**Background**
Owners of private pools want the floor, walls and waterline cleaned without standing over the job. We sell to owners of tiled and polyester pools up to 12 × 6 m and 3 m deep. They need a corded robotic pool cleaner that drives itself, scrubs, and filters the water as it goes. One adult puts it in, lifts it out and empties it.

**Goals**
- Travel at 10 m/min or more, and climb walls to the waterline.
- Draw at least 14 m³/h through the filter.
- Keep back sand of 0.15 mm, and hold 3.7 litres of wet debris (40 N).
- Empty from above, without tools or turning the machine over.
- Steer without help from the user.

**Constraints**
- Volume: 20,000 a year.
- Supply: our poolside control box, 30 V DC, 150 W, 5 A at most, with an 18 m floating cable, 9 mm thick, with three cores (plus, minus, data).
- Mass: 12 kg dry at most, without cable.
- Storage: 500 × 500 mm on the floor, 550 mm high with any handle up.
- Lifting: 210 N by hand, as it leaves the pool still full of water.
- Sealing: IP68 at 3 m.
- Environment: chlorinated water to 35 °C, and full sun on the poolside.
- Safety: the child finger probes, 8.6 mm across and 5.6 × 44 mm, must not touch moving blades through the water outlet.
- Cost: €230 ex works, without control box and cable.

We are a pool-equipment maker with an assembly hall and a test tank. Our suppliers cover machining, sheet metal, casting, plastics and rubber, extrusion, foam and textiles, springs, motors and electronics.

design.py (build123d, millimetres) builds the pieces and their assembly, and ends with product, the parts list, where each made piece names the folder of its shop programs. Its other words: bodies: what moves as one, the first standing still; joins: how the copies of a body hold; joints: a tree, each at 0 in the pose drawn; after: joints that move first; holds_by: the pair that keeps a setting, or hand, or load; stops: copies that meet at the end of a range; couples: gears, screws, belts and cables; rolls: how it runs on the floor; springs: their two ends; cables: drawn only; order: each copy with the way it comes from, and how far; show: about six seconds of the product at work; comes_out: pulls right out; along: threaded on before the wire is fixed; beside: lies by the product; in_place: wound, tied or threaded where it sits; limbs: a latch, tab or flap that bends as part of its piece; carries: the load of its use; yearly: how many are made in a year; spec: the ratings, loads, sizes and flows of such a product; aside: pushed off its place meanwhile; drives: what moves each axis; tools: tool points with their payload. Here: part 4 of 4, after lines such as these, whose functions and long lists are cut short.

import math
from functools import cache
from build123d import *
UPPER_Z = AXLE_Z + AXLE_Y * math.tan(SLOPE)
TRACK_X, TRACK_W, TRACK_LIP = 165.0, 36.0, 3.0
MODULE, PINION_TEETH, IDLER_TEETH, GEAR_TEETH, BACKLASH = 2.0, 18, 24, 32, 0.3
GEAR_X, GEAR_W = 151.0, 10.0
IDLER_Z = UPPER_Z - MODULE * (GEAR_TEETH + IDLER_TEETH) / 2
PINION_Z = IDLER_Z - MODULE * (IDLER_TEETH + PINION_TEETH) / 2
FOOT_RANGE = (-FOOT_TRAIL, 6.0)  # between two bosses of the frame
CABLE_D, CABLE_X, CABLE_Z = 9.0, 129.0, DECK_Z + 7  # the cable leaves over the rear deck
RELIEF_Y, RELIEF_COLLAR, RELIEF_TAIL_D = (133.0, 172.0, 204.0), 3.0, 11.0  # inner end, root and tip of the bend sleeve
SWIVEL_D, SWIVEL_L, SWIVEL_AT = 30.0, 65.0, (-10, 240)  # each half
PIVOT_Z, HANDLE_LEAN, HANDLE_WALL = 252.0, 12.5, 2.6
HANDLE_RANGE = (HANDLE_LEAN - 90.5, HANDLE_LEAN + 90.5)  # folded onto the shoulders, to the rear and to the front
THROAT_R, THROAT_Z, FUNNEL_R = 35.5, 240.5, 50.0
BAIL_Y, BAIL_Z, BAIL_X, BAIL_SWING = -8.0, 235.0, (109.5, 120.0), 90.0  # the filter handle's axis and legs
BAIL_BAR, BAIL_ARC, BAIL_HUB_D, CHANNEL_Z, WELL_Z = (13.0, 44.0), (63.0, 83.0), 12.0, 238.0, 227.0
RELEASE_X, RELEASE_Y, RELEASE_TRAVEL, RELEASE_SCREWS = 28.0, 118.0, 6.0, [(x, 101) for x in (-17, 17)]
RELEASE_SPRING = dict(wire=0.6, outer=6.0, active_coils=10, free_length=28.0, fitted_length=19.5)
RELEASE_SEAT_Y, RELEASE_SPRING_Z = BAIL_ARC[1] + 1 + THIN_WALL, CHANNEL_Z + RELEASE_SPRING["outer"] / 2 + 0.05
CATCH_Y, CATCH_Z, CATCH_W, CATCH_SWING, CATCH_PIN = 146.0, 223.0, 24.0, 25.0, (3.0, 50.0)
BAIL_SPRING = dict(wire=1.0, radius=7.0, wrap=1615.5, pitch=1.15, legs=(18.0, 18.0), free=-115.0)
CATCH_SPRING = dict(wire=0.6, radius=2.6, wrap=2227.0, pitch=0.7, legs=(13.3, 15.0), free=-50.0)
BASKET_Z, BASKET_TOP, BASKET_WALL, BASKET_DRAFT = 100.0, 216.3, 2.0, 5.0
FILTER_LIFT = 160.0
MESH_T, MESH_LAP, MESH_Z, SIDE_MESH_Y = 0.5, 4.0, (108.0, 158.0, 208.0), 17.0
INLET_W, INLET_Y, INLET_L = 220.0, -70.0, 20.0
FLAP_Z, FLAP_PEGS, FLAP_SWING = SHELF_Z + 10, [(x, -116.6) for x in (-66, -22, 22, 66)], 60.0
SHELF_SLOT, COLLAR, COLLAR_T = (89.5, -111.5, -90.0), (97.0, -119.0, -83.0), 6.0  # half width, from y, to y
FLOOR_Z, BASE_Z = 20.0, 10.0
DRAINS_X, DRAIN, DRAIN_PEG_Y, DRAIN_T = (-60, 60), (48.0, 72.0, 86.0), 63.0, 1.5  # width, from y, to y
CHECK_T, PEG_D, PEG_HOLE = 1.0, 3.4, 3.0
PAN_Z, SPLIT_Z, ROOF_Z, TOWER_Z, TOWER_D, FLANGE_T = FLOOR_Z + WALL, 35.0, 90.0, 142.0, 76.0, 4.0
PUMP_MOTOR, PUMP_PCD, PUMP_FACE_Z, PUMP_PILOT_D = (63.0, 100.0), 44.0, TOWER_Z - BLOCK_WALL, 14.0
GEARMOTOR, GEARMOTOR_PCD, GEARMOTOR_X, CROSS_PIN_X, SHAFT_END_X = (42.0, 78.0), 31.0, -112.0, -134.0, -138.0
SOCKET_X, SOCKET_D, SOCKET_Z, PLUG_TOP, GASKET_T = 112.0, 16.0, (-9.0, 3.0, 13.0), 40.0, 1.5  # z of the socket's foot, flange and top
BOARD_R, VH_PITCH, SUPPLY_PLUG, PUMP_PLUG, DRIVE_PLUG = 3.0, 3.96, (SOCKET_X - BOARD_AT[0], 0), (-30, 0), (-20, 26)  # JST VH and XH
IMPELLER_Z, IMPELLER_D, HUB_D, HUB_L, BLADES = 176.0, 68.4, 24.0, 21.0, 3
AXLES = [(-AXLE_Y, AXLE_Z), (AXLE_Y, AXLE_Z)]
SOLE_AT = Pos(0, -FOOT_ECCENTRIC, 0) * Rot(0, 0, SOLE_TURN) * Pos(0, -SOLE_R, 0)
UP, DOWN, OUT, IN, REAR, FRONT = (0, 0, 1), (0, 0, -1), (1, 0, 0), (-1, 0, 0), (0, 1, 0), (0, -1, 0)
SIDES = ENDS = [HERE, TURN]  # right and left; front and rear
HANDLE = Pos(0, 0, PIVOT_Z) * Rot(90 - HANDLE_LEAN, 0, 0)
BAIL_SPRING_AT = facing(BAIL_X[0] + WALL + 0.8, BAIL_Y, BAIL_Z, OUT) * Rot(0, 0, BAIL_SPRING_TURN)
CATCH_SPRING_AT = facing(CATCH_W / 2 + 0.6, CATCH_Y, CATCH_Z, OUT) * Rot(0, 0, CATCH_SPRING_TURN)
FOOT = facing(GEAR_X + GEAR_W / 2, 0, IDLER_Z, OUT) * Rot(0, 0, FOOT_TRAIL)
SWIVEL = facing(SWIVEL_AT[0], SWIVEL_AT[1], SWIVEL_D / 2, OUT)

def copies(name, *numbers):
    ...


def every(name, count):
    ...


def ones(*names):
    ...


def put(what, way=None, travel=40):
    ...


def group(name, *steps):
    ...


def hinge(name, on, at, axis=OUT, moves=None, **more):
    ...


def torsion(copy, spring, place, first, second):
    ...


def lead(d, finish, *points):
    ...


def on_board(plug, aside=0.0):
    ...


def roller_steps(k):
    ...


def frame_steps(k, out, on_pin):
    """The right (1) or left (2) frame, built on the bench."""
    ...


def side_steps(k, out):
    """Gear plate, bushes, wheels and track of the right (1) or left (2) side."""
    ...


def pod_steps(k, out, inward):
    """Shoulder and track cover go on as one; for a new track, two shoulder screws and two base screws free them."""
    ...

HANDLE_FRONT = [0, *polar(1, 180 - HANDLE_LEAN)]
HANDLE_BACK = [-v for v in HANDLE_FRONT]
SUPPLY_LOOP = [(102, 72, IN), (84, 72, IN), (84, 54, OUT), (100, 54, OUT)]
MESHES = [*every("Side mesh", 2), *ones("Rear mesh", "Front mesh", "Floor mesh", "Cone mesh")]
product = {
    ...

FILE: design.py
    "joints": [
        hinge("traction", "frame", (-GEAR_X, 0, PINION_Z), moves="pinion"),
        hinge("idler", "frame", (-GEAR_X, 0, IDLER_Z)),
        hinge("left upper wheel", "frame", (-TRACK_X, 0, UPPER_Z)),
        hinge("right upper wheel", "frame", (TRACK_X, 0, UPPER_Z)),
        hinge("front roller", "frame", (0, *AXLES[0])),
        hinge("rear roller", "frame", (0, *AXLES[1])),
        hinge("impeller", "frame", (0, 0, IMPELLER_Z), UP),
        hinge("pivot foot", "frame", FOOT.position, range=list(FOOT_RANGE), holds_by="load", lifted=True),  # the floor drags it, and upright it lifts the cleaner
        hinge("swivel", "frame", SWIVEL.position, slack=True),  # the cleaner always turns the same way; this takes the twist out of the cable
        hinge("float handle", "frame", (0, 0, PIVOT_Z), range=list(HANDLE_RANGE), holds_by="posed"),  # under water its floats hold it up
        # The filter rests by its weight, the lock pins keep it in, and a hand lifts it
        {"name": "filter", "type": "slide", "on": "frame", "moves": "filter", "at": [0, 0, BASKET_Z], "axis": list(UP), "range": [0, FILTER_LIFT], "comes_out": True,
         "after": {"float handle": HANDLE_RANGE[0], "filter handle": BAIL_SWING}, "holds_by": "hand"},
        {"name": "basket", "type": "slide", "on": "filter", "moves": "basket", "at": [0, 0, BASKET_TOP], "axis": list(DOWN), "range": [0, 25], "comes_out": True,
         "after": {"filter": FILTER_LIFT, "rear catch": CATCH_SWING, "front catch": CATCH_SWING}, "holds_by": ["Basket catch-1", "Basket-1"]},
        hinge("filter handle", "filter", (0, BAIL_Y, BAIL_Z), range=[0, BAIL_SWING], after={"release catch": RELEASE_TRAVEL}),
        {"name": "release catch", "type": "slide", "on": "filter", "moves": "release catch", "at": [0, RELEASE_SCREWS[0][1], CHANNEL_Z], "axis": list(REAR),
         "range": [0, RELEASE_TRAVEL]},
        hinge("rear catch", "filter", (0, CATCH_Y, CATCH_Z), IN, range=[0, CATCH_SWING], after={"filter": FILTER_LIFT}),
        hinge("front catch", "filter", (0, -CATCH_Y, CATCH_Z), range=[0, CATCH_SWING], after={"filter": FILTER_LIFT}),
    ],
    "stops": [*({"joint": "float handle", "at": end, "between": ones(shell, "Shoulder")} for end, shell in zip(HANDLE_RANGE, ("Handle back", "Handle front"))),
              *({"joint": "pivot foot", "at": end, "between": ones("Pivot foot", "Side frame")} for end in FOOT_RANGE)],
    "couples": [
        {"follows": "idler", "drive": "traction", "ratio": -PINION_TEETH / IDLER_TEETH, "between": ["Idler gear-1", "Pinion-1"]},
        {"follows": "left upper wheel", "drive": "idler", "ratio": -IDLER_TEETH / GEAR_TEETH, "between": ["Upper wheel-2", "Idler gear-1"]},
        {"follows": "front roller", "drive": "left upper wheel", "between": ["Wheel-2", "Upper wheel-2"], "belt": "Track-2"},
        {"follows": "rear roller", "drive": "left upper wheel", "between": ["Wheel-4", "Upper wheel-2"], "belt": "Track-2"},
        {"follows": "rear roller", "drive": "front roller", "between": ["Wheel-3", "Wheel-1"], "belt": "Track-1"},
        {"follows": "right upper wheel", "drive": "front roller", "between": ["Upper wheel-1", "Wheel-1"], "belt": "Track-1"},
    ],
    "rolls": {"along": list(FRONT), "wheels": [["front roller", "Foam sleeve-1"], ["rear roller", "Foam sleeve-2"]], "driven_by": "front roller"},
    "limbs": [
        {"name": "check flap", "of": "Check flap-1", "box": [[-95, SHELF_SLOT[1], -1], [95, SHELF_SLOT[2] + 5, 2]], "axis": list(OUT), "range": [0, FLAP_SWING],
         "at": [0, SHELF_SLOT[1], FLAP_Z + CHECK_T / 2]},
        *({"name": f"{side} drain flap", "of": copy, "box": [[-35, 8, -1], [35, 35, 3]], "at": [x, DRAIN_PEG_Y + 8, FLOOR_Z - DRAIN_T / 2], "axis": list(IN),
           "range": [0, 20]}
          for side, copy, x in zip(("left", "right"), every("Drain flap", 2), DRAINS_X)),
    ],
    "springs": [
        {"copy": "Release spring-1", "from": ["release catch", [0, RELEASE_SEAT_Y, RELEASE_SPRING_Z]],
         "to": ["filter", [0, RELEASE_SEAT_Y + RELEASE_SPRING["fitted_length"], RELEASE_SPRING_Z]]},
        torsion("Handle spring-1", BAIL_SPRING, BAIL_SPRING_AT, "filter", "filter handle"),
        *(torsion(f"Catch spring-{k + 1}", CATCH_SPRING, ENDS[k] * CATCH_SPRING_AT, "filter", body) for k, body in enumerate(("rear catch", "front catch"))),
    ],
    # 30 V 5 A rail: from the poolside control box through the floating cable (plus, minus, data), swivel, plug and socket to J1 and thermal fuse F1;
    # the box limits it to 5 A, and its stop key takes it away. Pump 3.7 A + gearmotor 1.1 A at most + logic 0.01 A = 4.8 A.
    # Pump motor: Q1 with driver U5, and shunt R1, by which the controller ramps it up and holds it to 3.8 A; pump leads on J2.
    # Gearmotor, 0.9 A: behind fuse F2 (1.6 A), H-bridge U3, which shunt R5 limits to 1.1 A; its lead on J3 has the Hall sensor's wires too.
    # 5 V 0.5 A rail: step-down regulator U1 (60 V), behind F2, for U5 and the Hall sensor.
    # 3.3 V rail: U4, for controller U2 and accelerometer U6, which tells pitch from roll.
    # The leads are looped, so that the pan can be lowered to unplug them. Only the first length of the 18 m cable is drawn
    "cables": [
        lead(CABLE_D, "#3c4a5a rubber", ((SOCKET_X, 0, ROOF_Z + PLUG_TOP), UP), ((117, 32, 162), REAR), ((CABLE_X, RELIEF_Y[0] - 10, CABLE_Z), REAR),
             ((CABLE_X, RELIEF_Y[2], CABLE_Z), REAR), ((CABLE_X, SWIVEL_AT[1], 100), DOWN), ((SWIVEL_AT[0] + SWIVEL_L, SWIVEL_AT[1], SWIVEL_D / 2), IN)),
        lead(CABLE_D, "#3c4a5a rubber", ((SWIVEL_AT[0] - SWIVEL_L, SWIVEL_AT[1], SWIVEL_D / 2), IN), ((-115, 290, CABLE_D / 2), REAR)),
        *(lead(2.6, colour, ((SOCKET_X, s * 2.9, ROOF_Z + SOCKET_Z[0]), DOWN), *(((x, s * 3.5, z), way) for x, z, way in SUPPLY_LOOP),
               (on_board(SUPPLY_PLUG, s * VH_PITCH), DOWN))
          for s, colour in ((1, "red rubber"), (0, "black rubber"), (-1, "white rubber"))),
        *(lead(2.6, colour, (on_board(PUMP_PLUG, s * VH_PITCH / 2), UP), ((62, s * 11, 69), UP), ((43, s * 11, 69), DOWN),
               ((PUMP_MOTOR[0] / 2 + 2, s * 8, PUMP_FACE_Z - PUMP_MOTOR[1] + 10), IN))
          for s, colour in ((1, "red rubber"), (-1, "black rubber"))),
        lead(4, "grey rubber", (on_board(DRIVE_PLUG), UP), ((36, 30, PINION_Z), IN), ((0, 35, PINION_Z), IN), ((-26, 32, PINION_Z), (-1, -0.4, 0)),
             ((GEARMOTOR_X + GEARMOTOR[1] - 4, GEARMOTOR[0] / 2 - 0.5, PINION_Z), FRONT)),
    ],
    "drives": [
        {"joint": "traction", "by": ["Gearmotor-1", "Gearmotor shaft-1"], "rated": 1.9, "peak": 2.4, "speed": 430},  # 12 m a minute; the peak is at 1.1 A
        {"joint": "impeller", "by": ["Pump motor-1", "Pump rotor-1"], "rated": 0.28, "peak": 0.29, "speed": 16800},  # the peak is at 3.8 A
    ],
    "tools": [{"on": "Basket-1", "at": [0, 0, MESH_Z[1]], "payload_kg": 3.7}],  # a full basket, out of the water
    "order": [
        put("Chassis-1"), put(every("Drain flap", 2), DOWN),
        group("drive", put("Motor bracket-1"), put(ones("Gearmotor", "Gearmotor shaft"), OUT), put(every("Gearmotor screw", 4), IN)),
        group("pan", put("Housing pan-1"), put("Motor cushion-1", UP), put("Control board-1", UP), put(every("Board screw", 4), UP), put("Housing O-ring-1", UP)),
        group("cowl", put("Cowl-1"), put("Grille-1", UP), put("Cone seal-1", UP)),
        # The seals go in last, from outside, over a fitting sleeve on each shaft
        group("motor block", put("Motor housing-1"), put("Socket gasket-1", UP, 70), put("Cable socket-1", UP, 70), put("Socket nut-1", DOWN, 70),
              {"put": ["@drive"], "path": [[24, 0, 0], [0, 0, -70]]}, put(every("Bracket screw", 2), DOWN, 80),
              put(ones("Pump motor", "Pump rotor"), DOWN, 180), {"put": ["Heat pad-1"], "in_place": "poured"},
              put("@pan", DOWN), put(every("Housing screw", 12), UP, 180), put("Shaft seal-1", UP, 70), put("Shaft seal-2", IN), put("Cross pin-1", REAR, 70),
              put("Impeller-1", UP), put("Impeller screw-1", UP), put("@cowl", UP, 120), put(every("Cowl screw", 4), UP, 160)),
        put("@motor block", UP, 220), put(every("Mount screw", 2), DOWN),
        group("foot", put("Pivot foot-1"), put("Foot weight-1", OUT), put("Foot cap-1", -Plane(FOOT * SOLE_AT).y_dir)),
        group("right frame", *frame_steps(1, OUT, "@foot")), group("left frame", *frame_steps(2, IN, "Idler gear-1")),
        put("@right frame", OUT), put(copies("Frame screw", 1, 2, 3, 4), OUT, 70), put("@left frame", IN), put(copies("Frame screw", 5, 6, 7, 8), IN, 70),
        put("Pinion-1", IN, 80),
        group("front roller", *roller_steps(1)), group("rear roller", *roller_steps(2)), put("@front roller", DOWN, 110), put("@rear roller", DOWN, 110),
        *side_steps(1, OUT), *side_steps(2, IN),
        group("duct", put("Duct-1"), put("Duct back-1", REAR, 70), put("Duct collar-1", UP, 50)),
        {"put": ["@duct"], "path": [[0, 0, 2], [0, 0, 250]]}, put(every("Duct screw", 2), UP, 260),
        # The cable comes with its plug, sleeve and swivel, and is laid in from above
        put("Cable plug-1", UP, 160), put("Cable sleeve-1", UP, 110), put("Cable clip-1", UP, 110), put(every("Clip screw", 2), UP, 110),
        put(ones("Swivel body", "Swivel rotor"), REAR),
        put("Filter hood-1", UP, 120), put(every("Hood screw", 4), UP, 120), put(every("End trim", 2), UP, 120), put(every("Trim screw", 4), UP, 120),
        *(group(f"knuckle {k}", put(f"Knuckle-{k}"), {"put": [f"Pivot nut-{k}"], "path": [[-0.5 * out[0], 0, 0], [0, 0, -40]]}, put(f"Pivot pin-{k}", out))
          for k, out in ((1, OUT), (2, IN))),
        group("shell", put("Shell-1"), put("@knuckle 1", UP, 50), put("@knuckle 2", UP, 50), put(every("Knuckle screw", 4), DOWN, 120)),
        put("@shell", UP, 130), put(every("Shell screw", 4), UP, 80),
        *pod_steps(1, OUT, IN), put(every("Body float", 2), IN, 70), *pod_steps(2, IN, OUT),
        put(every("Shoulder screw", 4), UP, 80), put("Base plate-1", DOWN), put(every("Base screw", 4), DOWN),
        group("handle back", put("Handle back-1"), put(every("Handle float", 2), HANDLE_FRONT, 70), put(every("Corner cap", 2), HANDLE_FRONT, 70)),
        {"put": ["@handle back"], "path": [[17 * v for v in HANDLE_BACK], [0, 0, 70]]}, put("Handle front-1", HANDLE_FRONT, 200),
        put(copies("Handle screw", 1, 2), HANDLE_FRONT), put(copies("Handle screw", 3, 4, 5, 6), HANDLE_BACK),
        group("filter handle", put("Filter handle-1"), put("Handle spring-1", OUT)),
        *(group(f"catch {k}", put(f"Catch pin-{k}"), put(f"Basket catch-{k}", out, 60), put(f"Catch spring-{k}", out)) for k, out in ((1, OUT), (2, IN))),
        group("lid", put("Lid-1"), put("Window-1", UP), put("Outlet surround-1", UP), put(every("Surround screw", 3), DOWN), put("Lid seal-1", DOWN),
              put("@filter handle", UP), put("Lock pin-1", OUT), put("Lock pin-2", IN), put("Lock screw-1", OUT), put("Lock screw-2", IN),
              put("Release spring-1", UP), put("Release catch-1", UP), put(every("Release washer", 2), DOWN), put(every("Release screw", 2), DOWN),
              put("@catch 1", DOWN), put("@catch 2", DOWN), put(every("Catch washer", 4), DOWN), put(every("Catch screw", 4), DOWN)),
        group("basket", put("Basket-1"), put("Floor mesh-1", UP, 150), *(put(mesh, UP, 150) for mesh in MESHES if mesh != "Floor mesh-1"),
              put("Check flap-1", UP, 60), put(every("Flap washer", 4), UP, 60)),
        # The basket's bars ride up the catches' ramps and swing them aside
        group("filter", put("@lid"), {**put("@basket", DOWN, 60), "aside": {"Basket catch-1": [0, -3.3, 0], "Basket catch-2": [0, 3.3, 0]}}),
        put("@filter", UP, FILTER_LIFT),  # by its raised handle, which then folds and locks it
    ],
    "show": [
        {"move": {"traction": 320, "impeller": 2160}, "seconds": 2.5, "steady": True},
        {"move": {"traction": 640, "impeller": 4320}, "seconds": 2.5, "steady": True},
        {"move": {"float handle": HANDLE_RANGE[0], "release catch": RELEASE_TRAVEL}, "seconds": 1},
        {"move": {"filter handle": BAIL_SWING}, "seconds": 0.6},
        {"move": {"filter": FILTER_LIFT}, "seconds": 1.2},
    ],
    "beside": ones("Swivel body", "Swivel rotor"),  # in the cable, behind the cleaner
    "carries": [{"on": ["Basket-1"], "newtons": 40}],  # 3.7 litres of wet debris
    "spec": {
        "size": [410, 420, None],
        "grams": 9500, "volts": 30, "watts": 150, "ip": 68,
        "loads": [{"joint": "traction", "newton_metres": 3.8},  # stalled
                  {"on": "Handle front-1", "newtons": 210, "way": list(UP), "at": list((HANDLE * Pos(0, 205, 8)).position)}],  # lifted out, full of water
        "flows": [{"of": "water", "bar": 0.1, "in": [0, INLET_Y, BASE_Z + 3], "out": [20, 0, THROAT_Z + 4], "open": {"check flap": FLAP_SWING}}],
    },
}
